**Kick-off: portable tennis ball launching machine**

An online sports brand wants a machine for club players and coaches who practise alone. It goes out by parcel, so a carton drop must not break it, and a jam or a flat battery must not bring it back. Owners must be able to change the battery with one common tool.

**On court**
- Standard balls, 67 mm and 58 g; 160 carried, heaped
- 20 to 140 km/h, one ball every 1.8 to 8 s
- From the centre of one baseline, reach both singles sidelines from the far service line back; lobs 5 m high
- Topspin and backspin, set by remote
- The player must not read the next direction from the machine

**Carrying**
- 25 kg at most without balls; footprint within 650 x 450 mm
- Packed for a car boot, nothing taller than 650 mm
- Towed by one adult over grass and paths, with the grip at least 900 mm up
- Lifted by the grip with a jerk: 440 N

**Power and surroundings**
- 100 to 240 V through an IEC 60320 C14 inlet, 150 W average
- Three hours of mixed practice away from the mains
- Dry use only, but a passing shower must not reach the electrics
- Safety to IEC 60335-1

**Business**
- 6,000 a year
- Web price about 1,500 euros; factory cost no more than 480

We do final assembly and test ourselves. Our own shop and regular suppliers cover castings, rubber, machining, forgings, electronics, plastics of every usual kind, springs, pressings, welding, extrusions, sheet work, plating and paint.

Please come back with a layout, the sums behind it, and an open list of what you cannot yet prove.

The designer's answer:

## What one shot demands

At 140 km/h (38.9 m/s) a 58 g ball carries 44 J and 2.26 N s. Those two figures size the head.

From the baseline, the singles sideline at the far service line lies atan(4.1/18.3) = 12.7° off centre. I take ±15° of pan. A 23 m lob at 45° peaks near 23/4 = 5.8 m without drag, so tilt runs from 7° to 45°.

## Throwing, aiming and feeding

| Choice | Alternative | Why it loses |
|---|---|---|
| Two driven wheels, one above the other | Air barrel | 44 J over 0.4 m needs 110 N, or 31 kPa behind the ball, and gives no controlled spin |
| | Wheels side by side | Their speed difference gives sidespin, not topspin |
| Head aims inside a fixed shell | Whole machine turns | The body shows the next direction, and the balls turn with it |
| Disc with four pockets | Two pockets | 1.8 s needs 16.7 rpm; the feed motor gives 12 |
| | Five pockets | At 64 mm radius only 2 mm is left between 73 mm bores |
| Handle with two moving stages | One moving stage | The 331 mm outer tube cannot give 539 mm of travel |

## Wheels that survive the squeeze

The wheels are 120 mm across with a 46 mm gap, so a ball is squeezed by 21 mm. I allow 600 N on each wheel.

Each shot takes 1.13 N s x 0.06 m = 0.068 N m s from a wheel. Tread and core hold roughly 0.0008 kg m², so the wheel loses about 85 rad/s. To finish at 648 rad/s it must start near 7,000 rpm; the motor runs at 7,500. Recovery in 1.8 s needs 0.038 N m against 0.089 rated.

The squeeze acts 50 mm from the motor face: 30 N m on a 12 mm shaft is 177 MPa. At the sharp step to the 10 mm D-shaft, 24 mm from the ball, it is about 170 MPa before the notch. The motor maker must confirm fatigue life and bearing load. The plate that holds both motors sees 28.5 N m over about 125 mm of section beside a post hole. At 5 mm thick that is 55 MPa, and the gap opens by about half a millimetre. At 3 mm it would open by about 2 mm. The opposite cheek carries no motor and stays at 3 mm.

## Recoil and the two aiming axes

The load case for recoil is 420 N. The plain working, 44 J over 86 mm of wheel contact, gives a mean of 510 N, so I check the bearing path at 510 N. The throw line passes through the tilt axis and over the pan axis, so a centred shot turns neither.

The recoil does bend the pan spindle: 510 N x 138 mm = 70 N m, or 90 MPa at its 20 mm journal. A half-sine peak of 800 N makes that 141 MPa, so fatigue at the 0.8 mm fillet has to be worked out. One double-row 3204 bearing carries the peak, about 4.6 kN on one row against 6 kN static, so no second bearing is needed.

Both axes use the same 1 N m worm gearmotor, with an 18-tooth pinion on a sector of 110-tooth pitch. After losses that gives 5.5 N m at 19°/s.
- **Tilt:** a head of about 4.7 kg, taken as if it all sat with the motors 48 mm off the axis, needs at most 2.2 N m.
- **Pan:** starting about 0.07 kg m² in 0.1 s needs 0.2 N m.

The worms hold position without brakes. Optical forks count slots on the pinions. Slots in chassis and yoke stop each axis 1 to 2° past its range.

## Getting one ball at a time

The hopper's 91 N of balls, dragging at 64 mm with friction of 0.5, needs 2.9 N m; the feed gearmotor gives 4. Polyurethane stirrer arms bend away from a trapped ball. A spring leaf over the drop hole holds back the next layer. The controller watches motor current and reverses out of a jam.

A ball passes the sensor a quarter turn before the drop hole. An eighth of a turn later, with the ball still 49 mm from the hole's centre and the hole only 36.5 mm in radius, the controller stops the disc. It lets the ball go on once both axes and both wheels will be ready by the time it drops, and reads each wheel's speed from its motor's voltage while the motor's switch is off.

A ribbed hose leads to the head. It draws out to 400 mm; the highest corner lob needs about 340.

## Keeping a shower off the electrics

The feed deck is also a roof. Its rear edge turns up, foam closes the rear of the well, and water leaves by the hose, the front edge or the side flanges. Four 6 mm holes drain the belly.

Mains leads are tied 8 mm clear of the 12 V ones. Leads to the head hang in slack loops. The selector's centre position is the stop, and it also opens the run circuit, so coasting wheels cannot keep the feeder alive. A sealed red stop button on the service cover, on a printed yellow field, opens the same circuit and latches. After its release the controller waits for a new start.

## Pieces and how they are made

At 6,000 a year, moulds pay for the covers, because well, collar and laps come out in the same shot. The cost aim keeps the structure in laser-cut, bent steel: no casting tools, and few machined faces.

| Pieces | Material | Process and what it asks |
|---|---|---|
| Shell, hopper, base tray | PC-ABS, tougher than ABS in a carton drop | Injection moulded; draft, slides for port and slots, side holes drilled, port warning printed |
| Chassis, yoke, head plate, cheek | S355, 3 to 5 mm | Laser cut, bent where needed, powder coated; pivot seats reamed |
| Frame, deck, panel, battery clamp and hatch | DC01 | Laser cut, bent where needed, powder coated |
| Pan housing | 6061-T6 | Turned; seat and flange face in one chucking |
| Spindle, tilt pins, axle, lock pins, wheel hubs | 11SMnPb30 | Turned, zinc plated |
| Launch wheel and tread | PA6-GF30, natural rubber | Core moulded round the hub; tread bonded and keyed |
| Feed disc, pinions, ball guide, handle fittings | PA6-GF30 | Injection moulded |
| Sectors; spout, grip and service cover | POM; ABS | Injection moulded; yellow field printed on the cover |
| Handle tubes | 6063-T6 | Sawn extrusion, drilled, painted |
| Transport wheel and tyre | PP, foam | Moulded; tyre foamed on |
| Feed guard | 301 spring steel | Laser cut, tumbled |
| Stirrer tube and axle spacers; push rods; springs | S235; 6061-T6; spring steel | Sawn and zinc plated; turned; coiled |

Motors, bearing, hose, 12 V supply, 18 Ah pack, switches and fasteners are bought. The controller is our own board.

## Building it and opening it again

The yoke goes into the pan bearing, then the finished head is pinned into the yoke. Frame with electrics, feed deck, hose, tray, battery, feet and wheels follow. The shell drops over and takes six screws; the handle bolts on behind, and the hopper simply rests on top. Four M5 screws open the battery hatch in the floor.

## Verdict against the brief

- **160 balls:** to be tested, heaped.
- **20 to 140 km/h:** to be tested; the wheel sums leave about 7% at the top.
- **1.8 to 8 s:** the feeder meets 1.8 s (1.25 s at full speed); the slow end is to be tested. A full 38° tilt swing takes 1.9 to 2.0 s, so drive-to-lob at 1.8 s is missed. Faster aiming motors would not help, for the wheels are slower still: at their 0.13 N m peak they take 2.5 s from 648 rad/s down to the 250 of a 15 m/s lob, and 3.0 s back up to 7,000 rpm. They must brake between shots, and the controller holds each ball until wheels and head will be ready by the time it drops. Whether 1.8 s must cover this change is to be asked of the buyer; if so, wheel and aiming motors must be stronger. Corner to corner misses it too: 1.3 s of pan plus 0.6 s for the held ball's last eighth of a turn, so the controller must release the ball before the swing ends. The true times are to be tested.
- **Sidelines:** met in angle, 15° against 12.7°. Corners closer than 15.4 m are out of reach.
- **5 m lobs:** to be tested.
- **Landing at full speed:** even at 7°, a 140 km/h ball needs drag and topspin to land in; to be tested.
- **Spin:** provided by separate wheel speeds; to be tested. The remote handset is still to be chosen.
- **Hidden aim:** to be tested with players, since the port is open.
- **Mass:** met, 22 kg against 25. A 38 Ah pack makes it 24 kg before the wheel guard is added, so that version is to be weighed. **Footprint:** met, about 585 x 410 mm against 650 x 450.
- **Packed height:** met against 650 mm, 573 mm with the hopper off and the handle in, or 511 mm with the stirrer off too.
- **Grip height:** met standing, underside about 1,020 mm; leaned back for towing, it stays above 900 mm up to about 24° of lean. **Towing:** to be tested.
- **440 N lift:** to be tested; each stop rivet takes 110 N.
- **C14 inlet and 100 to 240 V:** met. **150 W average:** to be tested.
- **Three hours:** missed if practice draws the full 150 W, which empties 216 Wh in 1.4 hours. It holds at 72 W or less; the real draw is to be tested. Above that the pack must grow, to 38 Ah at 150 W, which adds 1.9 kg. Axle and pan motor block the bay fore and aft, so it must reach down to the belly's level and take cells that hold half as much again per litre.
- **Battery change:** to be tested. One 3 mm hex key opens the hatch. The pack must come down 65 mm before its top reaches the floor, so its leads have 150 mm to spare, folded on top of it, and are unplugged below.
- **Jam or flat battery:** to be tested. The disc reverses and the hopper lifts off by hand; a flat pack recharges through its socket, or the mains takes over.
- **Shower and carton drop:** to be tested. Water from the hose and the deck's front edge falls toward the launch and tilt motors, which need shields first. At 216 Wh the pack ships as class 9 dangerous goods; the carrier must be asked.
- **IEC 60335-1:** missed until the wheels are guarded and braked. The open port leaves the wheels within a hand's reach, and they coast down unbraked. This is the design's main safety risk. A guard on the head must enclose the wheels up to a ball-wide mouth, and the motors must brake at every stop, even with the controller's power cut. Each wheel holds about 215 J at 7,000 rpm: the braking current that the motors stand, the resistors for that heat and the stopping time have to be worked out. The separate stop button sits on the service cover, as the panel is full; it cuts the drive to wheels and feeder, but does not brake the wheels. The guard's fit is to be checked where the yoke comes within 6 mm of the lower wheel. A hand can still reach in: ISO 13857 asks 850 mm of depth behind so wide a mouth, more than the machine is long. So a warning is printed beside the port, and a test house must judge the risk that is left; the mouth may also betray the aim.
- **Hose:** its clearance to the upper wheel must be checked over the whole aiming range.
- **480 euros:** not costed; all parts must be priced before release. Bent steel, one gearmotor type for both aiming axes and stock bought parts serve it.

## Open points

The model that follows lacks these changes:
- Wheel guard and motor brakes: hold up release.
- Battery size: holds it up until the draw is measured.
- Motor shields, printed port warning and yellow stop field: still to be drawn.

design.py (build123d, millimetres) builds the pieces and their assembly, and ends with product, the parts list, where each made piece names the folder of its shop programs. Its other words: bodies: what moves as one, the first standing still; joins: how the copies of a body hold; joints: a tree, each at 0 in the pose drawn; stops: copies that meet at the end of a range; couples: gears, screws, belts and cables; followers: pushed along until they touch; springs: their two ends; cables: drawn only; order: each copy with the way it comes from, and how far; show: about six seconds of the product at work; slings: cloth or cord fast to two bodies; carries: the load of its use; yearly: how many are made in a year; spec: the ratings, loads, sizes and flows of such a product; drives: what moves each axis; tools: tool points with their payload. Part 1 of 3:

FILE: design.py
"""Portable two-wheel tennis ball machine. The nose points to -y, the launch motors lie on +x, the axle is at y = 0."""
import math
from bisect import bisect
from functools import cache
from itertools import accumulate

from build123d import *


# ---- Covers. A plan is (z, nose y, half width, y of the widest place, back y, fullness of the nose).
WALL, HOPPER_WALL = 3, 3.2
DRAFT = math.tan(math.radians(1.2))
FLAT_BACK = 86  # half the width of the flat back
BACK_Y, BACK_LEAN = 66.5, 1.5 / 80  # the shell's back at its lowest plan, and its lean
SHELL_PLANS = tuple((z, nose, half, wide, BACK_Y - (z - 130) * BACK_LEAN, n) for z, nose, half, wide, n in (
    (130, -451, 195, -114, 3.2), (210, -425, 191, -106, 2.85), (290, -383, 183, -97, 2.5), (370, -322, 172, -89, 2.25), (450, -245, 158, -81, 2.15)))
HOPPER_PLANS = ((500, -245, 156, -66, 66, 2.45), (580, -301, 171, -93, 72, 2.35), (660, -361, 184, -120, 78, 2.3),
                (740, -410, 195, -147, 84, 2.3), (820, -437, 204, -174, 90, 2.35))
SHELL, HOPPER = (SHELL_PLANS, 2.8), (HOPPER_PLANS, 4.5)  # with the fullness of the rear corners
# Heights of the swept ridges, at even steps from the nose round to the back
SKIRT_LINE = (136, 138, 141, 143, 144, 148, 165, 202, 243, 261, 263, 261, 261)
SWEEP_LINE = (401, 397, 373, 322, 272, 248, 244, 256, 277, 297, 304, 305, 305)
BROW_LINE = (422, 420, 415, 405, 393, 381, 370, 362, 357, 354, 353, 354, 355)
BELT_LINE = (537, 539, 545, 553, 562, 570, 577, 582, 586, 589, 591, 592, 592)
ARCH_LINE = (589, 591, 613, 662, 703, 715, 705, 679, 649, 633, 626, 622, 621)
BAND_LINE = (801, 797, 785, 772, 766, 764, 757, 734, 704, 690, 689, 694, 696)
RIDGE, BAND, BEAD = 6, 4, 3  # depth of the recessed side panels; how far skirt, rim band and brow stand out
# Edges as seen from the side, (y, z)
SEAM = ((-470, 112), (-390, 116), (-320, 119), (-262, 124), (-212, 137), (-166, 160), (-119, 193), (-70, 224), (-20, 236), (30, 237), (90, 237))
LIP = ((-450, 825), (-395, 803), (-350, 789), (-300, 783), (-240, 781), (-188, 778), (-150, 766), (-100, 740), (-50, 717), (0, 707), (45, 706), (85, 712), (135, 724))
WAIST_Z, SPIGOT_Z, COLLAR_Z = 458, 482, 496
SPIGOT_IN = 5  # the spigot's foot lies so far inside the waist, which leaves the hopper's collar 1 a side
PORT_Z, PORT_HALF_W, PORT_HALF_H, PORT_FULLNESS, PORT_EGG = 265, 104, 102, 2.5, 0.1
SLOTS = ((562, 73), (604, 60), (646, 48))  # height and half length of the slots across the hopper's nose
SLOT_W, SLOT_SAG = 16, 8
BOX_ROWS = ((480, 103, 50), (545, 105, 112), (698, 111, 124), (704, 114, 127), (840, 117, 130))  # box round the handle: z, half width, back y
NOTCH_HALF, NOTCH_TOP, NOTCH_FOOT = 45, 408, 146  # opening in the back for panel and service cover
TRAY_Z, TRAY_EDGE, TRAY_LAP, TRAY_GAP, TRAY_LEAN = 58, 15, 17, 0.4, math.tan(math.radians(1.6))
BELLY_Z, BELLY_HALF, BELLY_FRONT, BELLY_BACK = 30, 88, -396, -118
DRAIN_D, DRAINS = 6, [(s * 70, y) for s in (-1, 1) for y in (-360, -140)]  # in the belly's floor
ARCH_R, ARCH_X, ARCH_FLARE = 120, 139, 125
SCALLOP_SHARES, SCALLOP_R, SCALLOP_DEPTH, SCALLOP_Z = (0.272, 0.349, 0.423), 18, 11, 82
SEAM_SCREWS = ((0.135, 126), (0.524, 154), (0.975, 246))  # share of the way round, height
STATIONS = 48

# ---- Running gear
WHEEL_R, WHEEL_W, WHEEL_X, RIM_R, SPOKES, LUGS = 97, 44, 143, 73.5, 10, 32
WHEEL_FACE, LUG_ROOT = 42, 30  # from the hub's inner end to the face of the spokes, and to the lugs
AXLE_D, AXLE_THREAD, AXLE_END, AXLE_RELIEF, SPACER_D = 12, 8, 12, (6.2, 2), 16
AXLE_HALF = WHEEL_X + WHEEL_FACE + 0.5
FOOT_X, FOOT_Y = 117, -352

# ---- Three-stage handle. A tube is (width, depth, wall, corner radius, foot z, top z).
TUBE_X, TUBE_Y = 69, 84
OUTER_TUBE, MIDDLE_TUBE, INNER_TUBE = (27, 21, 1.2, 3.5, 109, 440), (23, 17, 1.2, 2.5, 384, 729), (19, 13, 1, 2, 674, 1023)
BRACKET_H, COLLAR_H, LIP_T = 30, 18, 4
BRACKET_SCREW_X, BRACKET_Y = 32, 61.05
UPPER_SCREW_Z, LOWER_SCREW_Z = OUTER_TUBE[5] + LIP_T - BRACKET_H / 2, OUTER_TUBE[4] - LIP_T + BRACKET_H / 2
GRIP_Z, GRIP_H, GRIP_D, GRIP_LEG, GRIP_SCREW = 1001, 47, 22, 27, (73, 10)
GRIP_UNDER, GRIP_BELLY, GRIP_FLOOR = 20, 3, 20.5  # the bar's underside, its swell, and the seat of the button's spring
INNER_TRAVEL, MIDDLE_TRAVEL = GRIP_Z - MIDDLE_TUBE[5] - LIP_T, MIDDLE_TUBE[5] - COLLAR_H - OUTER_TUBE[5]
PIN_D, PIN_NOSE_D, PIN_NOSE, PIN_LENGTH, PIN_WAIST, PIN_WAIST_D, PIN_RISE = 8, 5, 1.4, 12, (2.6, 9.6), 2.5, 6  # lock pins
WEDGE_GAP, WEDGE_DIP = 1, 0.2  # a cone's axis ahead of its pin's rear flange; how far a push rod's tip rests inside the waist
PIN_TRAVEL, STROKE, BLOCK_H, DOWEL_D, DOWEL_Z = 1.9, 2.4, 16, 3, 13  # the button's stroke; the lock blocks and their spring pins
PIN_SPRING, BUTTON_SPRING = (0.45, 6, 3, 8.5, 5.4), (0.6, 6.4, 10, 31, 25.5)  # wire, outside, coils, free, fitted
ROD_D, ROD_TOP, ROD_KNURL, STUD_D = 6, GRIP_Z + 33, 5, 4

# ---- Chassis, frame and feed deck
PLATE, PLATE_BEND, SHEET = 4, 6, 2
THICK, THICK_BEND = 5, 10  # head plate and yoke, which take the ball's squeeze and its recoil
CHASSIS_Z = TRAY_Z + WALL
CHASSIS_TOP = CHASSIS_Z + PLATE
FRAME_X, FRAME_Y, FRAME_FOOT, FRAME_TOP = 105, 49.7, 72, 400  # outside half width, inside of the back
DECK_Z, DECK_REAR, UPSTAND = 406, 44, 16
WHEEL_WINDOW, PAN_LAND = (114, 27, 115), 38.5  # width, and near and far edge from the pan axis; radius of the land that stays round the bearing
TRAY_SCREWS, HATCH_SCREWS = [(s * 120, -250) for s in (-1, 1)], [(s * 88, y) for y in (-94, -14) for s in (-1, 1)]
CLINCH = {3: (4.2, 6.3, 1.5), 4: (5.4, 7.9, 2), 5: (6.4, 8.7, 2), 6: (8.7, 11, 4)}  # self-clinching nuts: hole, body, height
FRAME_SCREWS, DECK_SCREWS = ((-58, 100), (26, 100)), ((-92, 388), (4, 388))  # y, z on each side
INSERT_D, KNURL = 6, 0.08  # a knurled shank is so much wider than its hole

# ---- Aiming. The head's own origin is on the tilt axis, and it throws along its -y.
PAN_Y, TILT_Y, TILT_Z, TILT = -228, -243, 199, 12
PAN_RANGE, TILT_RANGE, OVERRUN = 15, (7, 45), 1  # the hard stops lie so many degrees past each end
STOP_R, STOP_ANGLE, STOP_D, STOP_L = 38, 60, 10, 40  # the tilt stop on the cheek
YOKE_Z, RIGHT_ARM, LEFT_ARM = CHASSIS_TOP + 6, -78, 115  # underside; inner faces of the arms
MODULE, PINION_TEETH, SECTOR_TEETH, SECTOR_SHOWN, BACKLASH = 1.5, 18, 110, 17, 0.4
GEAR_CENTRES, GEAR_RATIO = MODULE * (PINION_TEETH + SECTOR_TEETH) / 2, SECTOR_TEETH / PINION_TEETH
SECTOR_BOSS, SECTOR_FACE, SECTOR_SCREW_R, SECTOR_SCREW_ANGLE = 17.5, 6, 66, 20
CODE_R, CODE_SLOTS, PINION_SEAT = 21, 60, 8.5
INDEX_R, INDEX_ANGLE, TILT_CLOCK = 16, 12, -3  # the long slot; with the tilt pinion set so many teeth on, it meets its fork at 8.7 degrees of tilt, and at 12.8 of pan
BEARING, INNER_RING, HOUSING_BORE = (20, 47, 20.6), 30, 46.98  # double-row ball bearing 3204, and its N7 seat
HOUSING_FLANGE, HOUSING_PCD, SPINDLE_FLANGE, SPINDLE_PCD, SPINDLE_SHOULDER = (76, 6), 65, (50, 5), 38, 26
BUSH_D, BUSH_L, BUSH_FLANGE, JOURNAL_D = 18, 12, (22, 2), 14
TRUNNION_D, TRUNNION_BORE, TRUNNION_PILOT, END_PLAY = 13.6, 6.5, (8.65, 1.8), 0.2
CLIP_GROOVE, CLIP_D, CLIP_T = 12, 23, 1.3  # retaining washer DIN 6799 12
GEARMOTOR_HOLES, FORK_HOLES = [(x, y) for x in (-9, 33) for y in (-14, 14)], [(-27.7, y) for y in (-9.5, 9.5)]
MID_TILT = sum(TILT_RANGE) / 2

# ---- Launch head
LAUNCH_D, LAUNCH_W, GAP, CORE_R, LAUNCH_Y = 120, 44, 46, 48, -48
KEYS, KEY_STEM, KEY_HEAD, KEY_L, HUB_D = 20, (2.4, 2.5), (8, 2), 40, 14  # T-keys under the tread, each part wide and high; the steel hub
LAUNCH_Z = (LAUNCH_D + GAP) / 2
HEAD_X, CHEEK_T = 45, 3  # inner faces of head plate and cheek
MOTOR_D, MOTOR_L, MOTOR_CAP, MOTOR_PCD, SHAFT_D, SHAFT_FLAT, HUB_BACK = 60, 64, 7, 42, 10, 4, 24
BALL_WAY, ELBOW_R, ELBOW_TURN, ELBOW_LEG, HOSE_BEND = 73, 70, 55, 20, 80
ELBOW_POSTS = ((21, 0), (119, -12), (119, 12))  # radius, and angle from the elbow's middle

# ---- Feeder
FEED_Y, WELL_Z, WELL_D, DISC_R, POCKET_R, POCKETS, DISC_SEAT = -92, DECK_Z + 2, 216, 105, 64, 4, 6.5
SEAL_W, SEAL_T, SEAL_ANGLE = 8, 3, 126  # foam strip under the rear of the well's wall
DROP_Y, DISC_Z, DISC_DEPTH, RIB_TOP, POST_TOP, LOCK_Z = FEED_Y + POCKET_R, DECK_Z - SHEET + DISC_SEAT, 23, 48, 76, 64
SPOUT_EAR, SPOUT_L, SPOUT_FLANGE = 52, 26, 85
STIRRER_D, STIRRER_WALL, STIRRER_L = 18, 1.5, 110
ARM_D, ARM_L, ARM_HOLE, ARM_LEVELS = 8, 150, 7.5, (74, 97)
GUARD_SCREW_X, GUARD_SCREW_Y, GUARD_T = 24, 46, 0.8
EYE_HOLES = [(POCKET_R + x, FEED_Y) for x in (-16, 16)]

# ---- Electrics
PANEL_W, PANEL_FOOT, PANEL_TOP, PANEL_T, PANEL_Y = 86, 294, 406, 1.5, FRAME_Y + 12
PANEL_SCREWS = [(x, z) for x in (-36, 36) for z in (PANEL_FOOT + 6, PANEL_TOP - 6)]
INLET, LAMP, JACK, FUSE, SELECTOR, GAUGE, PANEL_STUD = (18, 374), (-29, 386), (-13, 386), (-22, 363), (-12, 326), (26, 326), (11, 348)  # x, z
SELECTOR_BODY, MAINS_DECK, LOW_DECK = (30, 30, 42), 37, 21  # how deep its two decks' terminals lie behind the panel
COVER_FOOT, COVER_TOP, COVER_DEPTH, COVER_SCREWS = 150, 286, 24, (162, 274)
EMERGENCY_D, EMERGENCY_DEPTH, EMERGENCY_POLE = 16, 28, 4  # stop button on the cover: thread, reach behind the cover's face, terminals from its middle
BATTERY, BATTERY_Y, HATCH, PAD_T, PAD_SQUEEZE = (151, 94, 65), -54, (194, 98), 6, 2
CLAMP_T, CLAMP_W, CLAMP_H, CLAMP_STUD_X = 1.5, 40, TRAY_Z + BATTERY[2] + PAD_T - PAD_SQUEEZE - CHASSIS_TOP, 89
SUPPLY, SUPPLY_Y, SUPPLY_Z = (30, 115, 215), -13, 257
SUPPLY_HOLES = [(SUPPLY_Y + y, SUPPLY_Z + z) for y in (-25, 25) for z in (-75, 75)]
BOARD, BOARD_Y, BOARD_Z, BOARD_LIFT = (150, 110, 1.6), -11, 245, 8
BOARD_HOLES = [(x, y) for x in (-70, 0, 70) for y in (-50, 50)]
EARTH_STUD, FORK_WAY = (-60, 350), (-56, PAN_Y + GEAR_CENTRES)  # x, z; x, y of the hole for the pan fork's lead
GROMMET_D, TIE_HOLE, TIE_LIFT, TIE_LOOP, DRIVER_HOLE = 12, 6.5, 8, 9, 8
PLUGS = {"supply": (48, 38), "upper wheel": (56, -46), "lower wheel": (28, -46), "stop": (3, -20), "feed": (-18, -47), "tilt": (-37, -47), "pan": (-57, -47),
         "tilt fork": (-69, -24), "pan fork": (-69, -6), "ball sensor": (-69, 16), "lamp": (14, 47), "gauge": (26, 47)}  # on the controller


# ---- Sculpted surfaces

@cache
def plan_at(skin, z):
    """The plan at any height, on one smooth curve through the listed plans."""
    plans = skin[0]
    weights = [math.prod((z - q[0]) / (p[0] - q[0]) for q in plans if q is not p) for p in plans]
    return [sum(w * p[k] for w, p in zip(weights, plans)) for k in range(1, 6)]


def plan_point(skin, z, turn):
    """A point of the +x side: turn 0 is the nose, 90 the widest place, 180 the edge of the flat back."""
    nose, half, wide, back, n = plan_at(skin, z)
    s, c = abs(math.sin(math.radians(turn))), abs(math.cos(math.radians(turn)))
    x0, y1, n = (0, nose, n) if turn <= 90 else (FLAT_BACK, back, skin[1])
    r = (s ** n + c ** n) ** (-1 / n)
    return x0 + (half - x0) * r * s, wide + (y1 - wide) * r * c


@cache
def surface(skin, share, z):
    """The place at that share of the way round, the level outward direction there, and how far the wall moves out for each mm up."""
    fine = [plan_point(skin, z, turn) for turn in range(0, 181, 3)]
    run = [0, *accumulate(math.dist(a, b) for a, b in zip(fine, fine[1:]))]
    k = min(bisect(run, share * run[-1]), len(run) - 1)
    turn = 3 * (k - (run[k] - share * run[-1]) / (run[k] - run[k - 1]))
    (x, y), a, b = (plan_point(skin, z, turn + d) for d in (0, -0.1, 0.1))
    out = Vector(b[1] - a[1], a[0] - b[0]).normalized() if 0 < share < 1 else Vector(0, 2 * share - 1)
    return Vector(x, y, z), out, (Vector(*plan_point(skin, z + 1, turn)) - Vector(x, y)).dot(out)


def along(line, share):
    """A ridge's height at that share of the way round, and its slope."""
    at = share * (len(line) - 1)
    k = min(int(at), len(line) - 2)
    a, b, c, d = (line[1], *line, line[-2])[k:k + 4]
    t, p, q, r = at - k, (c - a) / 2, a - 2.5 * b + 2 * c - d / 2, 1.5 * (b - c) + (d - a) / 2
    return b + t * (p + t * (q + t * r)), (p + t * (2 * q + 3 * r * t)) / 55


def ease(t):
    t = min(max(t, 0), 1)
    return t * t * (3 - 2 * t)


SHARES = [k / STATIONS for k in range(STATIONS + 1)]


def level(skin, line, shift, out, wall, after=None, fades=False):
    """(height, offset) all round, shift above a ridge. It lies no deeper than the draft allows after the level before it, or fades where the wall stands upright."""
    row = []
    for k, share in enumerate(SHARES):
        z, slope = along(line, share) if isinstance(line, tuple) else (line, 0)
        lean = abs(surface(skin, share, z)[2])
        spare = max(lean * 0.9 - 1.2 * DRAFT, 0)
        z += shift * math.hypot(1, slope) / math.hypot(1, lean)
        offset = (min(out, 16 * spare) if fades else out) - wall * math.hypot(1, lean)
        row.append((z, max(offset, after[k][1] - abs(z - after[k][0]) * spare) if after else offset))
    return row


def ring(skin, row):
    return [p + n * out for share, (z, out) in zip(SHARES, row) for p, n, _ in [surface(skin, share, z)]]


def band(skin, low, high, count, blend=lambda t: t):
    """Rings from one level to the next."""
    return [ring(skin, [(a + (b - a) * t, u + (v - u) * blend(t)) for (a, u), (b, v) in zip(low, high)]) for t in (k / (count - 1) for k in range(count))]


def outward(points):
    return [Vector(0, -1), *(Vector(b.Y - a.Y, a.X - b.X).normalized() for a, b in zip(points, points[2:])), Vector(0, 1)]


def dropped(points, z, out=0, lean=0):
    """A ring carried straight to the height z and moved out; lean: how far it moves out for each mm up."""
    return [Vector(p.X, p.Y, z) + n * (out + lean * (z - p.Z)) for p, n in zip(points, outward(points))]


def hoop(points):
    whole = [Vector(-p.X, p.Y, p.Z) for p in points[:0:-1]] + points
    return Wire([Edge.make_spline(whole, parameters=list(range(len(whole)))), Edge.make_line(whole[-1], whole[0])])


def sculpt(bands):
    """A solid through bands of rings; a single ring is joined straight to the one before."""
    faces, last = [], None
    for rings in bands:
        rings = [last, *rings] if len(rings) == 1 else rings
        faces += Shell.make_loft([hoop(r) for r in rings], ruled=len(rings) == 2).faces()
        last = rings[-1]
    return Solid(Shell([Face(hoop(bands[0][0])), *faces, Face(hoop(last))])).fix()


def under(edge, lift=0):
    """All that lies under an edge given from the side."""
    with BuildPart() as room:
        with BuildSketch(Plane.YZ):
            with BuildLine():
                curve = Spline([(y, z + lift) for y, z in edge])
                a, b = curve @ 0, curve @ 1
                Polyline(b, (400, b.Y), (400, -200), (-700, -200), (-700, a.Y), a)
            make_face()
        extrude(amount=400, both=True)
    return room.part


def tapered(plane, width, height, radius, length, lean=DRAFT):
    """A rounded bar along the plane's normal, which grows by lean a side for each mm."""
    with BuildPart() as bar:
        for at in (0, length):
            with BuildSketch(plane.offset(at)):
                RectangleRounded(width + 2 * lean * at, height + 2 * lean * at, radius + lean * at)
        loft(ruled=True)
    return bar.part


def cone(x, y, z0, z1, d0, d1):
    return Solid.make_cone(d0 / 2, d1 / 2, z1 - z0, Plane((x, y, z0)))


def rod(at, way, d, length):
    return Solid.make_cylinder(d / 2, length, Plane(at, z_dir=way))


def both_sides(shapes):
    return [*shapes, *(s.mirror(Plane.YZ) for s in shapes)]


def back_y(z):
    return BACK_Y - (z - SHELL_PLANS[0][0]) * BACK_LEAN


@cache
def skirt_ring():
    return ring(SHELL, level(SHELL, SKIRT_LINE, -4, BAND, 0))


@cache
def waist_ring():
    return ring(SHELL, level(SHELL, WAIST_Z - 1.5, 0, 0, 0))


def on_skirt(share, z, out=0, lean=-DRAFT):
    """A place on the skirt, or on the tray's wall inside it, and the outward direction."""
    points = dropped(skirt_ring(), z, out, lean)
    curve = hoop(points).edges().sort_by(SortBy.LENGTH)[-1]
    at = Vector(curve.geom_adaptor().Value(STATIONS * (1 + share)))
    way = Vector(curve.geom_adaptor().DN(STATIONS * (1 + share), 1)).normalized()
    return at, Vector(way.Y, -way.X)


@cache
def shell_body(wall=0):
    """The shell's outside, or with wall the room inside it."""
    skirt = [p - n * wall for p, n in zip(skirt_ring(), outward(skirt_ring()))]
    brow_top, brow_high = level(SHELL, BROW_LINE, 18, 0, wall), level(SHELL, BROW_LINE, 11, BEAD, wall, fades=True)
    brow_low = level(SHELL, BROW_LINE, -11, -RIDGE, wall, brow_high)  # the step under the brow keeps its draft
    sweep_high, sweep_low = level(SHELL, SWEEP_LINE, 3.5 - wall * 0.4, -RIDGE, wall, brow_low), level(SHELL, SWEEP_LINE, -3.5 - wall * 0.4, 0, wall)
    above = level(SHELL, SKIRT_LINE, 5, 0, wall)
    neck = band(SHELL, brow_top, level(SHELL, WAIST_Z - 1.5 - wall * 0.7, 0, 0, wall), 4)
    waist, top = waist_ring(), SPIGOT_Z - wall
    flat = dropped(waist, top, -22 + wall * 0.3)
    middle = Vector(0, FEED_Y, top)
    return sculpt([
        [dropped(skirt, 80 - wall, 0, -DRAFT), skirt],
        [skirt, *band(SHELL, level(SHELL, SKIRT_LINE, -4, BAND, wall * 0.85), above, 4, lambda t: t ** 1.5)[1:]],
        band(SHELL, above, sweep_low, 6), band(SHELL, sweep_low, sweep_high, 4, ease), band(SHELL, sweep_high, brow_low, 5),
        band(SHELL, brow_low, brow_high, 2), band(SHELL, brow_high, brow_top, 4, ease), neck,
        *([] if wall else [[dropped(waist, WAIST_Z, -1.6)]]),
        *([dropped(waist, z, -SPIGOT_IN - back - wall)] for z, back in ((WAIST_Z - wall * 0.6, 0), (top - 1.5, 0.6), (top, 2.1))), [flat],
        [[middle + (p - middle) * 0.6 - Vector(0, 0, 40 + wall * 0.3) for p in flat]]])


def well(grow=0):
    """The well that the feed disc turns in."""
    return cone(0, FEED_Y, WELL_Z - (0 if grow else 5), SPIGOT_Z - 2, WELL_D + 2 * grow, WELL_D + 2 * grow + 4)


def port():
    """The oval ball window, as the bar that cuts it from the front."""
    hoops = []
    for y, grow in ((-290, -1.5), (-520, 3)):
        points = []
        for k in range(32):
            s, c = math.sin(k * math.pi / 16), math.cos(k * math.pi / 16)
            r = (abs(s) ** PORT_FULLNESS + abs(c) ** PORT_FULLNESS) ** (-1 / PORT_FULLNESS)
            points.append((((PORT_HALF_W + grow) * r * s * (1 - PORT_EGG * r * c)), y, PORT_Z + (PORT_HALF_H + grow) * r * c))
        hoops.append(Wire([Edge.make_spline([Vector(p) for p in points], periodic=True)]))
    return Solid.make_loft(hoops, ruled=True)


def shell_notch():
    return tapered(Plane((0, 62, NOTCH_TOP), x_dir=(1, 0, 0), z_dir=(0, 0, -1)), 2 * NOTCH_HALF, 24, 1, NOTCH_TOP - 200, DRAFT / 2)


def guard_holes():
    return [cone(s * GUARD_SCREW_X, GUARD_SCREW_Y, SPIGOT_Z - 5, SPIGOT_Z + 1, 4.5, 4.7) for s in (-1, 1)]


def seam_holes(d):
    """Radial holes for the screws round the seam: (place on the skirt, outward direction, diameter)."""
    return [(Vector(s * at.X, at.Y, at.Z), Vector(s * out.X, out.Y), d) for share, z in SEAM_SCREWS for at, out in [on_skirt(share, z)] for s in (-1, 1)]


def bracket_holes(z):
    return [(Vector(s * BRACKET_SCREW_X, back_y(z), z), Vector(0, 1), 5.5) for s in (-1, 1)]


def shell_holes():
    return seam_holes(4.5) + bracket_holes(UPPER_SCREW_Z)


def tray_holes():
    return seam_holes(INSERT_D) + bracket_holes(LOWER_SCREW_Z) + [(Vector(s * (ARCH_X + 4), 0, WHEEL_R), Vector(s, 0), SPACER_D + 1) for s in (-1, 1)]


def make_shell():
    with BuildPart() as shell:
        add(shell_body())
        add(shell_body(WALL) - well(WALL), mode=Mode.SUBTRACT)
        add([under(SEAM), well(), port(), shell_notch(), *guard_holes()], mode=Mode.SUBTRACT)
        add([rod(at + out * 5, -out, d, 14) for at, out, d in shell_holes()], mode=Mode.SUBTRACT)
    return shell.part


def handle_box(wall):
    """The box at the hopper's back that the handle passes through."""
    with BuildPart() as box:
        for k, (z, half, back) in enumerate(BOX_ROWS):
            with BuildSketch(Plane.XY.offset(z + wall * (1.9, 0.5, 0.3, 0.3, 1)[k])):
                with Locations((0, (back - wall) / 2)):
                    RectangleRounded(2 * (half - wall), back - wall, 9 - wall)
        loft(ruled=True)
    return box.part


@cache
def hopper_body(wall=0):
    """The hopper's outside, or with wall the room inside it."""
    foot, belt_low = level(HOPPER, COLLAR_Z + 9 + wall * 0.4, 0, 3, wall), level(HOPPER, BELT_LINE, -11, 1.5, wall)
    belt_high = level(HOPPER, BELT_LINE, 11, -RIDGE, wall, belt_low)  # the step over the belt keeps its draft
    arch_low, arch_high = level(HOPPER, ARCH_LINE, wall * 0.4 - 4, -RIDGE, wall, belt_high), level(HOPPER, ARCH_LINE, wall * 0.4 + 4, 0, wall)
    band_low, band_high = level(HOPPER, BAND_LINE, -4, 0, wall), level(HOPPER, BAND_LINE, 4, BAND, wall * 0.9)
    collar, shoulder = dropped(waist_ring(), COLLAR_Z + wall * 0.55, -wall), ring(HOPPER, foot)
    rim = band(HOPPER, band_low, band_high, 4, ease)
    return sculpt([
        [dropped(collar, WAIST_Z - wall, 0, DRAFT), collar],
        [collar, [a + (b - a) * 0.62 - Vector(0, 0, 2) for a, b in zip(collar, shoulder)], shoulder],
        band(HOPPER, foot, belt_low, 4), band(HOPPER, belt_low, belt_high, 2), band(HOPPER, belt_high, arch_low, 5),
        band(HOPPER, arch_low, arch_high, 4, ease), band(HOPPER, arch_high, band_low, 6), rim,
        [dropped(rim[-1], 835 + wall, 0, 1.5 * DRAFT)]]).fuse(handle_box(wall))


def slot_bars():
    """The three slots across the nose, as the bars that cut them from the front."""
    bars = []
    for z, half in SLOTS:
        with BuildPart() as bar:
            for y, grow in ((plan_at(HOPPER, z)[0] + 40, -1), (-520, 4)):
                with BuildSketch(Plane.XZ.offset(-y)):
                    end = half - SLOT_W / 2
                    SlotArc(Edge.make_three_point_arc((-end, z + SLOT_SAG), (0, z), (end, z + SLOT_SAG)), SLOT_W + grow)
            loft(ruled=True)
        bars.append(bar.part)
    return bars


def handle_slot():
    return tapered(Plane((0, TUBE_Y + 1, 560), x_dir=(1, 0, 0), z_dir=(0, 0, -1)), 2 * TUBE_X + 36, 28, 4, 90)


def make_hopper():
    with BuildPart() as hopper:
        add(hopper_body())
        add(hopper_body(HOPPER_WALL), mode=Mode.SUBTRACT)
        add(under(LIP), mode=Mode.INTERSECT)
        add([*slot_bars(), handle_slot()], mode=Mode.SUBTRACT)
    return hopper.part


def wheel_arch(grow):
    """The room for the +x transport wheel."""
    r, slant = ARCH_R + grow, math.radians(14)
    with BuildPart() as arch:
        with BuildSketch(Plane.YZ.offset(ARCH_X - 10)):
            with BuildLine():
                start = (-r * math.cos(slant), WHEEL_R + r * math.sin(slant))
                RadiusArc(start, (0, WHEEL_R + r), r)
                flare = JernArc(start, (-math.sin(slant), -math.cos(slant)), ARCH_FLARE - grow, -48)
                Polyline((0, WHEEL_R + r), (110, WHEEL_R + r), (110, 0), ((flare @ 1).X, 0), flare @ 1)
            make_face()
        extrude(amount=100)
        split(bisect_by=Plane((ARCH_X - grow, 0, WHEEL_R), z_dir=(1, 0, -DRAFT)))
        fillet(arch.faces().sort_by(Axis.X)[0].edges().filter_by(lambda e: e.center().Z > 40 and e.center().Y < 100), 6 + grow)
    return arch.part


def scallop(share, grow):
    at, out = on_skirt(share, SCALLOP_Z, -WALL - TRAY_GAP, TRAY_LEAN)
    r, slant = SCALLOP_R + grow, math.radians(3)
    with BuildPart() as flute:
        with BuildSketch(Plane(at + out * (SCALLOP_R - SCALLOP_DEPTH), x_dir=out, z_dir=out.cross(Vector(0, 0, 1)))):
            with BuildLine():
                start = (r * math.cos(slant), r * math.sin(slant))
                RadiusArc((0, r), start, r)
                Polyline(start, (start[0] + 40 * math.tan(slant), start[1] - 40), (0, start[1] - 40), (0, r))
            make_face()
        revolve(axis=Axis(at + out * (SCALLOP_R - SCALLOP_DEPTH), (0, 0, 1)))
    return flute.part


def belly(wall):
    """The shallow pan under the head, which holds the pan drive."""
    with BuildPart() as pan:
        for z, grow in ((BELLY_Z + wall, -wall * 0.6), (TRAY_Z + 2 + wall, 15 - wall * 0.6)):
            with BuildSketch(Plane.XY.offset(z)):
                with BuildLine():
                    half, front, back = BELLY_HALF + grow, BELLY_FRONT - grow, BELLY_BACK + grow
                    ThreePointArc((-half, front + 22), (0, front), (half, front + 22))
                    Polyline((half, front + 22), (half, back), (-half, back), (-half, front + 22))
                make_face()
                fillet(vertices(), 14 + grow)
        loft(ruled=True)
    return pan.part


@cache
def tray_body(wall=0):
    """The tray's outside, or with wall the room inside it."""
    side = lambda z, out=0: dropped(skirt_ring(), z, out - WALL - TRAY_GAP - wall, TRAY_LEAN)
    r, foot = TRAY_EDGE - wall, TRAY_Z + TRAY_EDGE
    edge = [side(foot - r * math.cos(a), r * (math.sin(a) - 1)) for a in map(math.radians, (0, 22, 44, 66, 88))]
    hollows = both_sides([wheel_arch(wall), *(scallop(share, wall) for share in SCALLOP_SHARES)])
    return sculpt([edge, [side(290 + wall)]]).cut(*hollows).fuse(belly(wall))


def tray_notch():
    return tapered(Plane((0, 62, NOTCH_FOOT)), 2 * NOTCH_HALF, 24, 1, 130, DRAFT / 2)


def tray_floor_holes():
    holes = [(x, y, 5.5) for x, y in TRAY_SCREWS + HATCH_SCREWS] + [(s * FOOT_X, FOOT_Y, 11) for s in (-1, 1)]
    battery_way = tapered(Plane((0, BATTERY_Y, TRAY_Z - 1)), BATTERY[0] + 3, BATTERY[1] + 3, 4, WALL + 3, -DRAFT)
    drains = [cone(x, y, BELLY_Z - 1, BELLY_Z + WALL + 2, DRAIN_D + 0.2, DRAIN_D) for x, y in DRAINS]
    return [battery_way, *drains, *(cone(x, y, TRAY_Z - 1, TRAY_Z + WALL + 2, d + 0.2, d) for x, y, d in holes)]


def make_tray():
    with BuildPart() as tray:
        add(tray_body())
        add(tray_body(WALL), mode=Mode.SUBTRACT)
        add(under(SEAM, TRAY_LAP), mode=Mode.INTERSECT)
        add([tray_notch(), *tray_floor_holes()], mode=Mode.SUBTRACT)
        add([rod(at + out * 5, -out, d, 18) for at, out, d in tray_holes()], mode=Mode.SUBTRACT)
    return tray.part


# ---- Shared features

X, Y, Z = Vector(1, 0, 0), Vector(0, 1, 0), Vector(0, 0, 1)
FOOT = (Align.CENTER, Align.CENTER, Align.MIN)
SLIGHT = math.tan(math.radians(0.7))


def seat(at, way, x_dir=None):
    return Plane(at, x_dir=x_dir, z_dir=way).location


def polar(r, degrees):
    return r * math.cos(math.radians(degrees)), r * math.sin(math.radians(degrees))


def bolt_circle(d):
    return [polar(d / 2, 45 + 90 * k) for k in range(4)]


def outline(corners):
    """A flat shape through corners (u, v) or (u, v, radius)."""
    with BuildSketch() as shape:
        Polygon(*(c[:2] for c in corners), align=None)
        for u, v, *radius in corners:
            if radius:
                fillet(shape.vertices().sort_by_distance((u, v, 0))[0], radius[0])
    return shape.sketch


def mirrored(corners):
    """Corners of the +u half, and those of the other half."""
    return [*corners, *((-u, *rest) for u, *rest in corners[::-1] if u)]


def turned(profile):
    """A body of revolution about z through (radius, z)."""
    with BuildPart() as body:
        with BuildSketch(Plane.XZ):
            Polygon(*profile, align=None)
        revolve(axis=Axis.Z)
    return body.part


def fold(centre, first, second, length, t):
    """A right-angled bend between two directions from its centre; it runs along first x second."""
    r = {PLATE: PLATE_BEND, THICK: THICK_BEND}.get(t, t)
    with BuildPart() as bend:
        with BuildSketch(Plane(centre, x_dir=first, z_dir=first.cross(second))):
            Circle(r + t)
            Circle(r, mode=Mode.SUBTRACT)
            Rectangle(3 * r, 3 * r, align=Align.MIN, mode=Mode.INTERSECT)
        extrude(amount=length)
    return bend.part


def pierced(holes, t):
    """Holes (place on a face, direction into the sheet, diameter)."""
    return [rod(Vector(at) - way * 0.5, way, d, t + 1) for at, way, d in holes]


def d_bar(d, flat, z0, z1, draft=0):
    """A shaft with a flat that far from its axis, on +x; with draft it widens toward z1."""
    with BuildPart() as bar:
        with BuildSketch(Plane.XY.offset(z0)):
            Circle(d / 2)
            with Locations((flat + d / 2, 0)):
                Rectangle(d, d, mode=Mode.SUBTRACT)
        extrude(amount=z1 - z0, taper=-draft)
    return bar.part


HEAD = Location((0, TILT_Y, TILT_Z), (-TILT, 0, 0))
PAN_DRIVE = seat((0, PAN_Y + GEAR_CENTRES, CHASSIS_TOP), -Z, X)
TILT_DRIVE = seat((RIGHT_ARM - THICK, TILT_Y + polar(GEAR_CENTRES, MID_TILT)[0], TILT_Z - polar(GEAR_CENTRES, MID_TILT)[1]), X, -Y)
FEED_DRIVE = seat((0, FEED_Y, DECK_Z - SHEET), Z, -Y)
MOTOR_SEATS = [seat((HEAD_X + THICK, LAUNCH_Y, z), -X, Y) for z in (LAUNCH_Z, -LAUNCH_Z)]
SECTOR_SCREWS = [polar(SECTOR_SCREW_R, s * SECTOR_SCREW_ANGLE) for s in (-1, 1)]
POSTS = [(ELBOW_LEG + y, ELBOW_R + z) for r, a in ELBOW_POSTS for y, z in [polar(r, ELBOW_TURN / 2 + a - 90)]]
BOARD_SEAT = seat((FRAME_X - BOARD_LIFT, BOARD_Y, BOARD_Z), -X, Z)
# Cable ties, each with its leads along its own x
HEAD_TIES = [seat((HEAD_X + THICK, 0, z), X, Y) for z in (LAUNCH_Z, -LAUNCH_Z)]
YOKE_TIE = seat((RIGHT_ARM - THICK, PAN_Y + 16, 108), -X, Y)
MAINS_TIE, BATTERY_TIE = seat((-68, FRAME_Y, 386), -Y, -X), seat((-54, FRAME_Y, 250), -Y, Z)
FRAME_TIES = [*(seat((FRAME_X - SHEET, y, z), -X, Y) for y, z in ((-84, 368), (-58, 152))), *(seat((x, FRAME_Y, 137), -Y, X) for x in (-56, 50)), MAINS_TIE, BATTERY_TIE]


def at_on(place, x=0, y=0, z=0):
    return (place * Location((x, y, z))).position


def way_of(place, way=Z):
    return at_on(place, *way) - place.position


def drive_holes(place, points, d):
    return [(at_on(place, x, y), way_of(place), d) for x, y in points]


def tie_holes(places):
    return [(place.position, -way_of(place), TIE_HOLE) for place in places]


def gearmotor_holes(place):
    return drive_holes(place, GEARMOTOR_HOLES, 4.5) + drive_holes(place, [(0, 0)], 14.2)


# ---- Running gear

def wheel_blank():
    web = WHEEL_FACE - WALL
    with BuildPart() as wheel:
        add(turned([(0, 0), (RIM_R - web * SLIGHT, 0), (RIM_R, web), (RIM_R + 5, web), (RIM_R + 5, WHEEL_FACE), (0, WHEEL_FACE)]))
        with BuildSketch(Plane.XY.offset(web), mode=Mode.PRIVATE) as window:
            add(outline([(25, -1.8, 1), (68, -15.4, 2), (70, 0), (68, 15.4, 2), (25, 1.8, 1)]))
        with BuildSketch(Plane.XY.offset(web), mode=Mode.PRIVATE) as spoke:
            with Locations(Location((0, 0, 0), (0, 0, 180 / SPOKES)) * Location((47.5, 0))):
                RectangleRounded(45, 6.4, 1.5)
        hollows = [Solid.extrude_taper(s.sketch.face(), (0, 0, -web - 1), -0.6) for s in (window, spoke)]
        hollows.append(Solid.extrude_taper(window.sketch.face(), (0, 0, WALL + 0.5), -28))
        with PolarLocations(0, SPOKES):
            add(hollows, mode=Mode.SUBTRACT)
        add(turned([(9.2, -1), (22.4, -1), (21.9, web), (9.7, web)]), mode=Mode.SUBTRACT)
        add([cone(0, 0, -1, web, AXLE_D, AXLE_D - 0.8), rod((0, 0, web), Z, AXLE_D - 0.8, WALL)], mode=Mode.SUBTRACT)
    return wheel.part


WHEEL_BORE = (Vector(0, 0, WHEEL_FACE), -Z, AXLE_D + 0.3)


def make_transport_wheel():
    with BuildPart() as wheel:
        add(wheel_blank())
        add(pierced([WHEEL_BORE], WHEEL_FACE), mode=Mode.SUBTRACT)
    return wheel.part


def make_tyre():
    web = WHEEL_FACE - WALL
    with BuildPart() as tyre:
        with BuildSketch(Plane.XZ):
            add(outline([(RIM_R - web * SLIGHT, 0), (WHEEL_R - 0.5, 0, 6), (WHEEL_R, LUG_ROOT), (WHEEL_R - 0.4, WHEEL_W, 4), (RIM_R + 6, WHEEL_W), (RIM_R + 5, WHEEL_FACE), (RIM_R + 5, web), (RIM_R, web)]))
        revolve(axis=Axis.Z)
        with BuildSketch(Plane.XZ, mode=Mode.PRIVATE) as groove:
            add(outline([(WHEEL_R - 4, LUG_ROOT), (WHEEL_R + 2, LUG_ROOT), (WHEEL_R + 2, WHEEL_W + 1), (WHEEL_R - 13, WHEEL_W + 1), (WHEEL_R - 12, WHEEL_W - 3), (WHEEL_R - 5, WHEEL_W - 4)]))
        notch = extrude(groove.sketch, 3.5, both=True, mode=Mode.PRIVATE)
        with PolarLocations(0, LUGS, 180 / LUGS):
            add(notch, mode=Mode.SUBTRACT)
    return tyre.part


def make_axle():
    r, t = AXLE_D / 2, AXLE_THREAD / 2
    end = [(r, AXLE_HALF - 0.5), (r - 0.5, AXLE_HALF), (AXLE_RELIEF[0] / 2, AXLE_HALF), (AXLE_RELIEF[0] / 2, AXLE_HALF + AXLE_RELIEF[1]), (t, AXLE_HALF + AXLE_RELIEF[1]),
           (t, AXLE_HALF + AXLE_END - 0.8), (t - 0.8, AXLE_HALF + AXLE_END), (0, AXLE_HALF + AXLE_END)]
    with BuildPart() as axle:
        add(turned([*((r, -z) for r, z in end[::-1]), *end]))
    return axle.part


def make_tube(outside, bore, length):
    with BuildPart() as tube:
        with BuildSketch():
            Circle(outside / 2)
            Circle(bore / 2, mode=Mode.SUBTRACT)
        extrude(amount=length)
    return tube.part


SPACER_L, SPACER_WALL = WHEEL_X - FRAME_X - PLATE - 0.2, 1.5


def make_axle_spacer():
    return make_tube(SPACER_D, SPACER_D - 2 * SPACER_WALL, SPACER_L)


def make_foot_pad():
    with BuildPart() as pad:
        add(turned([(0, 0), (13.5, 0), (15.5, 2), (22, 21), (21.5, 23), (18, 25), (0, 25)]))
    return pad.part


def make_foot_stud():
    with BuildPart() as stud:
        add(turned([(0, 25), (13, 25), (12, 27), (5, 27), (5, 89), (4, 90), (0, 90)]))
        with BuildSketch(Plane.XY.offset(27)):
            RegularPolygon(7, 6, major_radius=False)
        extrude(amount=5)
    return stud.part


# ---- Handle. The pieces of a leg are drawn with +x toward the other leg.

def inside(tube):
    return tube[0] - 2 * tube[2], tube[1] - 2 * tube[2]


def pin_shoulder(host):
    return inside(host)[0] / 2 - 0.1


def wedge_x(host):
    """Where the cone stands that draws back the pin which locks in that tube."""
    return pin_shoulder(host) - PIN_WAIST[1] + WEDGE_GAP


def dowel_x(host):
    return wedge_x(host) - 6.4


def tube_holes(tube):
    """(place on the outside, direction inward, diameter), from the tube's foot."""
    side = lambda z, d: (Vector(tube[0] / 2, 0, z - tube[4]), -X, d)
    face = lambda s, z, d, x=0: (Vector(x, s * tube[1] / 2, z - tube[4]), Y * -s, d)
    own_pin = side(tube[4] + PIN_RISE, PIN_D + 0.3)
    dowel = lambda host: [face(s, tube[4] + DOWEL_Z, DOWEL_D, dowel_x(host)) for s in (-1, 1)]
    if tube is OUTER_TUBE:
        return [side(MIDDLE_TUBE[4] + PIN_RISE, PIN_NOSE_D + 0.3)]
    if tube is MIDDLE_TUBE:
        return [own_pin, side(INNER_TUBE[4] + PIN_RISE, PIN_NOSE_D + 0.3), *dowel(OUTER_TUBE), *(face(s, z, STUD_D) for s in (-1, 1) for z in (OUTER_TUBE[5] - 3, tube[5] - 8))]
    return [own_pin, *dowel(MIDDLE_TUBE), *(face(s, MIDDLE_TUBE[5] - 3, STUD_D) for s in (-1, 1)), *(face(s, GRIP_Z + GRIP_SCREW[1], 3.4, TUBE_X - GRIP_SCREW[0]) for s in (-1, 1))]


def make_handle_tube(tube):
    with BuildPart() as leg:
        with BuildSketch():
            RectangleRounded(tube[0], tube[1], tube[3])
            RectangleRounded(*inside(tube), tube[3] - tube[2], mode=Mode.SUBTRACT)
        extrude(amount=tube[5] - tube[4])
        add(pierced(tube_holes(tube), tube[2]), mode=Mode.SUBTRACT)
    return leg.part


def make_outer_tube():
    return make_handle_tube(OUTER_TUBE)


def make_middle_tube():
    return make_handle_tube(MIDDLE_TUBE)


def make_inner_tube():
    return make_handle_tube(INNER_TUBE)


DOWN = Plane((0, 0, 0), x_dir=(1, 0, 0), z_dir=(0, 0, -1))


def socket(tube, runner, length, x=0):
    """The seat for a tube's top end, under a lip that guides the next tube."""
    down = DOWN.shift_origin((x, 0, 0))
    return [tapered(down.offset(LIP_T), tube[0] + 0.1, tube[1] + 0.1, tube[3], length, SLIGHT * 0.8), tapered(down.offset(-1), runner[0] + 0.3, runner[1] + 0.3, runner[3], LIP_T + 2, SLIGHT)]


BRACKET_HOLES = [(Vector(s * BRACKET_SCREW_X, BRACKET_Y - TUBE_Y + 4, -BRACKET_H / 2), -Y, 5.5) for s in (-1, 1)]


def bracket_blank():
    lean = math.tan(math.radians(1.3))
    front, half = BRACKET_Y - TUBE_Y - lean * BRACKET_H / 2, OUTER_TUBE[0] / 2 + 3.6
    with BuildPart() as bracket:
        with BuildSketch(mode=Mode.PRIVATE) as plan:
            with Locations((0, front + 2.35)):
                RectangleRounded(2 * (TUBE_X + 14), 4.7, 1.5)
            with Locations((TUBE_X, 0), (-TUBE_X, 0)):
                RectangleRounded(2 * half, OUTER_TUBE[1] + 7.2, 6)
                with Locations((10, -17), (-10, -17)):
                    Rectangle(3.6, 8)
        add(Solid.extrude_taper(plan.sketch.face(), (0, 0, -BRACKET_H), 1.3))
        add([s for x in (-TUBE_X, TUBE_X) for s in socket(OUTER_TUBE, MIDDLE_TUBE, BRACKET_H, x)], mode=Mode.SUBTRACT)
    return bracket.part


def make_handle_bracket():
    with BuildPart() as bracket:
        add(bracket_blank())
        add(pierced(BRACKET_HOLES, 5), mode=Mode.SUBTRACT)
    return bracket.part


COLLAR_D = MIDDLE_TUBE[1] + 4.6
COLLAR_HOLES = [(Vector(0, s * COLLAR_D / 2, -LIP_T - 8), Y * -s, STUD_D) for s in (-1, 1)]


def collar_blank():
    with BuildPart() as collar:
        add(tapered(DOWN, MIDDLE_TUBE[0] + 4.6, COLLAR_D, 4.5, COLLAR_H, -SLIGHT))
        add(socket(MIDDLE_TUBE, INNER_TUBE, COLLAR_H), mode=Mode.SUBTRACT)
    return collar.part


def make_collar():
    with BuildPart() as collar:
        add(collar_blank())
        add(pierced(COLLAR_HOLES, 2.4), mode=Mode.SUBTRACT)
    return collar.part


def pin_bore(host):
    back = pin_shoulder(host) - PIN_LENGTH - PIN_SPRING[4]
    return rod((back, 0, PIN_RISE), X, PIN_D + 0.25, 40)


def wedge(x, tip, length, draft=0):
    """A round push rod that ends in a right-angled cone."""
    return turned([(0, tip), (0.3, tip), (ROD_D / 2 - draft, tip + ROD_D / 2 - draft - 0.3), (ROD_D / 2, tip + length), (0, tip + length)]).moved(Location((x, 0, 0)))


WEDGE_REST = PIN_RISE + PIN_D / 2 - WEDGE_DIP  # a cone's tip over the foot of a locked tube


def lock_block_blank(tube, host):
    """Pinned in the foot of a tube, it slides in its host on the shoe under it."""
    with BuildPart() as block:
        add(tapered(Plane.XY, *(v - 0.1 for v in inside(tube)), 1.5, BLOCK_H, -DRAFT * 0.8))
        add(tapered(DOWN, *(v - 0.4 for v in inside(host)), 2.4, 2.5, -SLIGHT))
        add([pin_bore(host), cone(wedge_x(host), 0, PIN_RISE, BLOCK_H + 0.5, ROD_D + 0.2, ROD_D + 0.45)], mode=Mode.SUBTRACT)
        floor, back, front = DOWEL_Z - DOWEL_D / 2 - 0.2, 2.2 - inside(tube)[0] / 2, wedge_x(host) - ROD_D / 2 - 1.3
        add(tapered(Plane(((back + front) / 2, 0, floor)), front - back, inside(tube)[1] - 4.2, 0.6, 6), mode=Mode.SUBTRACT)
        if tube is INNER_TUBE:  # at the end of its travel this blade frees the middle stage
            tip = MIDDLE_TUBE[4] + WEDGE_REST - STROKE + INNER_TRAVEL - tube[4]
            add(wedge(wedge_x(OUTER_TUBE), tip, -tip - 2, 0.12) & tapered(DOWN, 20, 3.2, 1, -tip, -DRAFT))
        else:
            add(tapered(DOWN.shift_origin((-7.7, 0, 0)).offset(-BLOCK_H - 0.5), 2.6, 11.5, 1, BLOCK_H + 0.5, -SLIGHT), mode=Mode.SUBTRACT)
            add([cone(7.4, y, floor, BLOCK_H + 1, 2.2, 2.4) for y in (-4.4, 4.4)], mode=Mode.SUBTRACT)
            add([tapered(Plane((2.5, y, -3)), 14, 2.6, 1, 4.4, -SLIGHT) for y in (-4.6, 4.6)], mode=Mode.SUBTRACT)
    return block.part


def dowel_hole(tube, host):
    return Vector(dowel_x(host), inside(tube)[1] / 2, DOWEL_Z), -Y, DOWEL_D

def make_lock_block(tube, host):
    with BuildPart() as block:
        add(lock_block_blank(tube, host))
        add(pierced([dowel_hole(tube, host)], inside(tube)[1]), mode=Mode.SUBTRACT)
    return block.part


def make_inner_lock_block():
    return make_lock_block(INNER_TUBE, MIDDLE_TUBE)


def make_middle_lock_block():
    return make_lock_block(MIDDLE_TUBE, OUTER_TUBE)


PIN_PROFILE = [(PIN_NOSE_D / 2 - 0.2, PIN_NOSE), (PIN_NOSE_D / 2, PIN_NOSE - 0.2), (PIN_NOSE_D / 2, 0), (PIN_D / 2, 0), (PIN_D / 2, -PIN_WAIST[0]),
               (PIN_WAIST_D / 2, -PIN_WAIST[0]), (PIN_WAIST_D / 2, -PIN_WAIST[1]), (PIN_D / 2, -PIN_WAIST[1]), (PIN_D / 2, -PIN_LENGTH)]


def make_lock_pin():
    with BuildPart() as pin:
        add(turned([(0, PIN_NOSE), *PIN_PROFILE, (0, -PIN_LENGTH)]))
    return pin.part


ROD_TIP = INNER_TUBE[4] + WEDGE_REST
ROD_X = TUBE_X - wedge_x(MIDDLE_TUBE)
BAR_HALF = ROD_X + 5.5


def make_push_rod():
    with BuildPart() as push_rod:
        add(wedge(0, 0, ROD_TOP - ROD_TIP))
    return push_rod.part


def make_spring(wire, outside, coils, free, fitted):
    return make_tube(outside, outside - 2 * wire, fitted)


def make_pin_spring():
    return make_spring(*PIN_SPRING)


def make_button_spring():
    return make_spring(*BUTTON_SPRING)


def grip_hollow():
    """The room in one half of the grip; the half lies on z = 0 and its legs stand on y = 0."""
    bar = ROD_TOP - GRIP_Z
    with BuildPart() as room:
        with BuildSketch():
            add(outline(mirrored([(14, GRIP_FLOOR), (TUBE_X - GRIP_LEG / 2, GRIP_FLOOR + GRIP_BELLY), (TUBE_X + 10, GRIP_FLOOR + GRIP_BELLY), (TUBE_X + 10, 40, 13), (0, GRIP_H - 3)])))
            with Locations(*((x, y) for x in (-35, 35) for y in (bar + 3.5 + 5, bar - ROD_KNURL - STROKE - 5.05))):  # ribs that end the button's travel
                Rectangle(2.4, 10, mode=Mode.SUBTRACT)
        extrude(amount=GRIP_D / 2 - 3.4, taper=0.8)
        for x, y, w, h, depth in [(0, GRIP_H, 45, 12, 6), *((s * TUBE_X, 8, INNER_TUBE[0] + 0.3, 2 * (INNER_TUBE[5] - GRIP_Z - 8) + 0.2, INNER_TUBE[1] / 2) for s in (-1, 1)),
                                  *((s * ROD_X, 23, ROD_D + 1.2, 8, 3.7) for s in (-1, 1)), *((s * (TUBE_X - 13), 22.5, 3.6, 4.4, 7) for s in (-1, 1))]:
            with BuildSketch():
                with Locations((x, y)):
                    Rectangle(w, h)
            extrude(amount=depth, taper=0.8)
    return room.part


def grip_body():
    outer, inner = TUBE_X + GRIP_LEG / 2, TUBE_X - GRIP_LEG / 2
    with BuildPart() as grip:
        with BuildSketch():
            with BuildLine():
                Polyline((-outer, GRIP_H - 5), (-outer, 0), (-inner, 0), (-inner, GRIP_UNDER))
                ThreePointArc((-inner, GRIP_UNDER), (0, GRIP_UNDER - GRIP_BELLY), (inner, GRIP_UNDER))
                Polyline((inner, GRIP_UNDER), (inner, 0), (outer, 0), (outer, GRIP_H - 5))
                ThreePointArc((outer, GRIP_H - 5), (0, GRIP_H + 0.5), (-outer, GRIP_H - 5))
            make_face()
            fillet(vertices().filter_by(lambda v: v.Y > 30), 17)
            fillet(vertices().filter_by(lambda v: abs(v.Y - GRIP_UNDER) < 0.1), 6)
        extrude(amount=GRIP_D / 2, taper=1.5)
        fillet(grip.faces().sort_by(Axis.Z)[-1].edges().filter_by(lambda e: e.center().Y > 1), 5)
        screws = [(s * GRIP_SCREW[0], GRIP_SCREW[1]) for s in (-1, 1)]
        with Locations(*screws):
            Hole(1.7)
        with BuildSketch(Plane.XY.offset(GRIP_D / 2 - 2.2)):  # each pocket takes a nut or a head
            with Locations(*screws):
                RegularPolygon(2.95, 6, major_radius=False)
        extrude(amount=3, mode=Mode.SUBTRACT)
    return grip.part


def make_grip_half():
    with BuildPart() as grip:
        add(grip_body())
        add(grip_hollow(), mode=Mode.SUBTRACT)
    return grip.part


def make_button():
    """The release button, with the channel bar that carries both push rods."""
    bar = ROD_TOP - GRIP_Z
    with BuildPart() as button:
        add([tapered(side, 2 * BAR_HALF, 11.4, 5, height, -DRAFT) for side, height in ((Plane.XY.offset(bar), 3.5), (DOWN.offset(-bar), ROD_KNURL))])
        add(tapered(Plane.XY.offset(bar + 3), 44, 11, 3, GRIP_H + 2 - bar - 3, -DRAFT))
        add([tapered(DOWN.offset(-bar), 2 * ROD_X - 11, 7.6, 1.5, ROD_KNURL + 1), tapered(Plane.XY.offset(bar - 1), 40, 7.4, 1.5, GRIP_H - bar, -DRAFT)], mode=Mode.SUBTRACT)
        add(cone(0, 0, bar + 4, GRIP_H - 0.5, 4.2, 4.6))
        add([cone(s * ROD_X, 0, bar - ROD_KNURL, bar, ROD_D, ROD_D - 0.09) for s in (-1, 1)], mode=Mode.SUBTRACT)
    return button.part


def make_stud(shank, head):
    with BuildPart() as stud:
        add(turned([(0, -shank), ((STUD_D + KNURL) / 2, -shank), ((STUD_D + KNURL) / 2, 0), (3, 0), (3, head), (0, head)]))
    return stud.part


# ---- Chassis, frame and deck

CHASSIS_TAPS = drive_holes(PAN_DRIVE, FORK_HOLES, 3)
CHASSIS_NUTS = [(Vector(x, y, CHASSIS_TOP), -Z, CLINCH[5][0]) for x, y in TRAY_SCREWS + HATCH_SCREWS]
CLAMP_STUDS = [(Vector(s * CLAMP_STUD_X, BATTERY_Y, CHASSIS_Z), Z, 4) for s in (-1, 1)]


def make_chassis():
    edge, root, rear, front = FRAME_X - PLATE_BEND, CHASSIS_TOP + PLATE_BEND, 40, -150
    with BuildPart() as chassis:
        with BuildSketch(Plane.XY.offset(CHASSIS_Z)):
            add(outline(mirrored([(edge, rear), (edge, -190, 10), (134, -225, 10), (134, -360, 12), (112, -376, 12)])))
            width, near, far = WHEEL_WINDOW
            with Locations((0, PAN_Y - (near + far) / 2)):  # the lower wheel dips in here, and clears the edge by over 5 at the stops
                RectangleRounded(width, far - near, 20, mode=Mode.SUBTRACT)
            with Locations((0, PAN_Y)):
                Circle(PAN_LAND)
            with Locations((0, BATTERY_Y)):  # the battery comes up through here
                RectangleRounded(BATTERY[0] + 1, BATTERY[1] + 1, 4, mode=Mode.SUBTRACT)
            with Locations((0, PAN_Y)):  # the ends of this slot are the pan axis's hard stops
                reach = SECTOR_SCREW_ANGLE + PAN_RANGE + OVERRUN
                SlotArc(Edge.make_three_point_arc(*(polar(SECTOR_SCREW_R, 90 + a) for a in (-reach, 0, reach))), 11, mode=Mode.SUBTRACT)
        extrude(amount=PLATE)
        with BuildSketch(Plane.YZ.offset(FRAME_X), mode=Mode.PRIVATE) as flange:
            add(outline([(front, root), (rear, root), (rear, 116, 8), (-76, 116, 20), (front, 92, 8)]))
        add(both_sides([extrude(flange.sketch, PLATE, mode=Mode.PRIVATE), fold((edge, front, root), X, -Z, rear - front, PLATE)]))
        flat = [(0, PAN_Y, BEARING[1] - 5), *((x, PAN_Y + y, 4.3) for x, y in bolt_circle(HOUSING_PCD)), (FOOT_X, FOOT_Y, 14), (-FOOT_X, FOOT_Y, 14), (*FORK_WAY, GROMMET_D)]
        upright = [(0, WHEEL_R, AXLE_D + 0.3), *((y, z, 5.5) for y, z in FRAME_SCREWS)]
        add(pierced([*((Vector(x, y, CHASSIS_Z), Z, d) for x, y, d in flat), *((Vector(s * FRAME_X, y, z), X * s, d) for s in (-1, 1) for y, z, d in upright),
                     *gearmotor_holes(PAN_DRIVE), *CHASSIS_TAPS, *CHASSIS_NUTS, *CLAMP_STUDS], PLATE), mode=Mode.SUBTRACT)
    return chassis.part


FRAME_NUTS = [(Vector(s * (FRAME_X - SHEET), y, z), X * s, CLINCH[5][0]) for s in (-1, 1) for y, z in FRAME_SCREWS + DECK_SCREWS]
BRACKET_POSTS = [(Vector(s * BRACKET_SCREW_X, FRAME_Y, z), Y, 7.1) for z in (UPPER_SCREW_Z, LOWER_SCREW_Z) for s in (-1, 1)]
PANEL_POSTS = [(Vector(x, FRAME_Y, z), Y, 7.1) for x, z in PANEL_SCREWS]
BOARD_POSTS = [(at_on(BOARD_SEAT, x, y, -BOARD_LIFT), -X, 4.2) for x, y in BOARD_HOLES]
DRIVER_HOLES = [(Vector(-FRAME_X, at.Y, at.Z), X, DRIVER_HOLE) for at, _, _ in BOARD_POSTS]  # across from the controller's screws
COVER_NUTS = [(Vector(0, FRAME_Y, z), Y, CLINCH[4][0]) for z in COVER_SCREWS]
EARTH_HOLE = (Vector(EARTH_STUD[0], FRAME_Y + SHEET, EARTH_STUD[1]), -Y, 4)
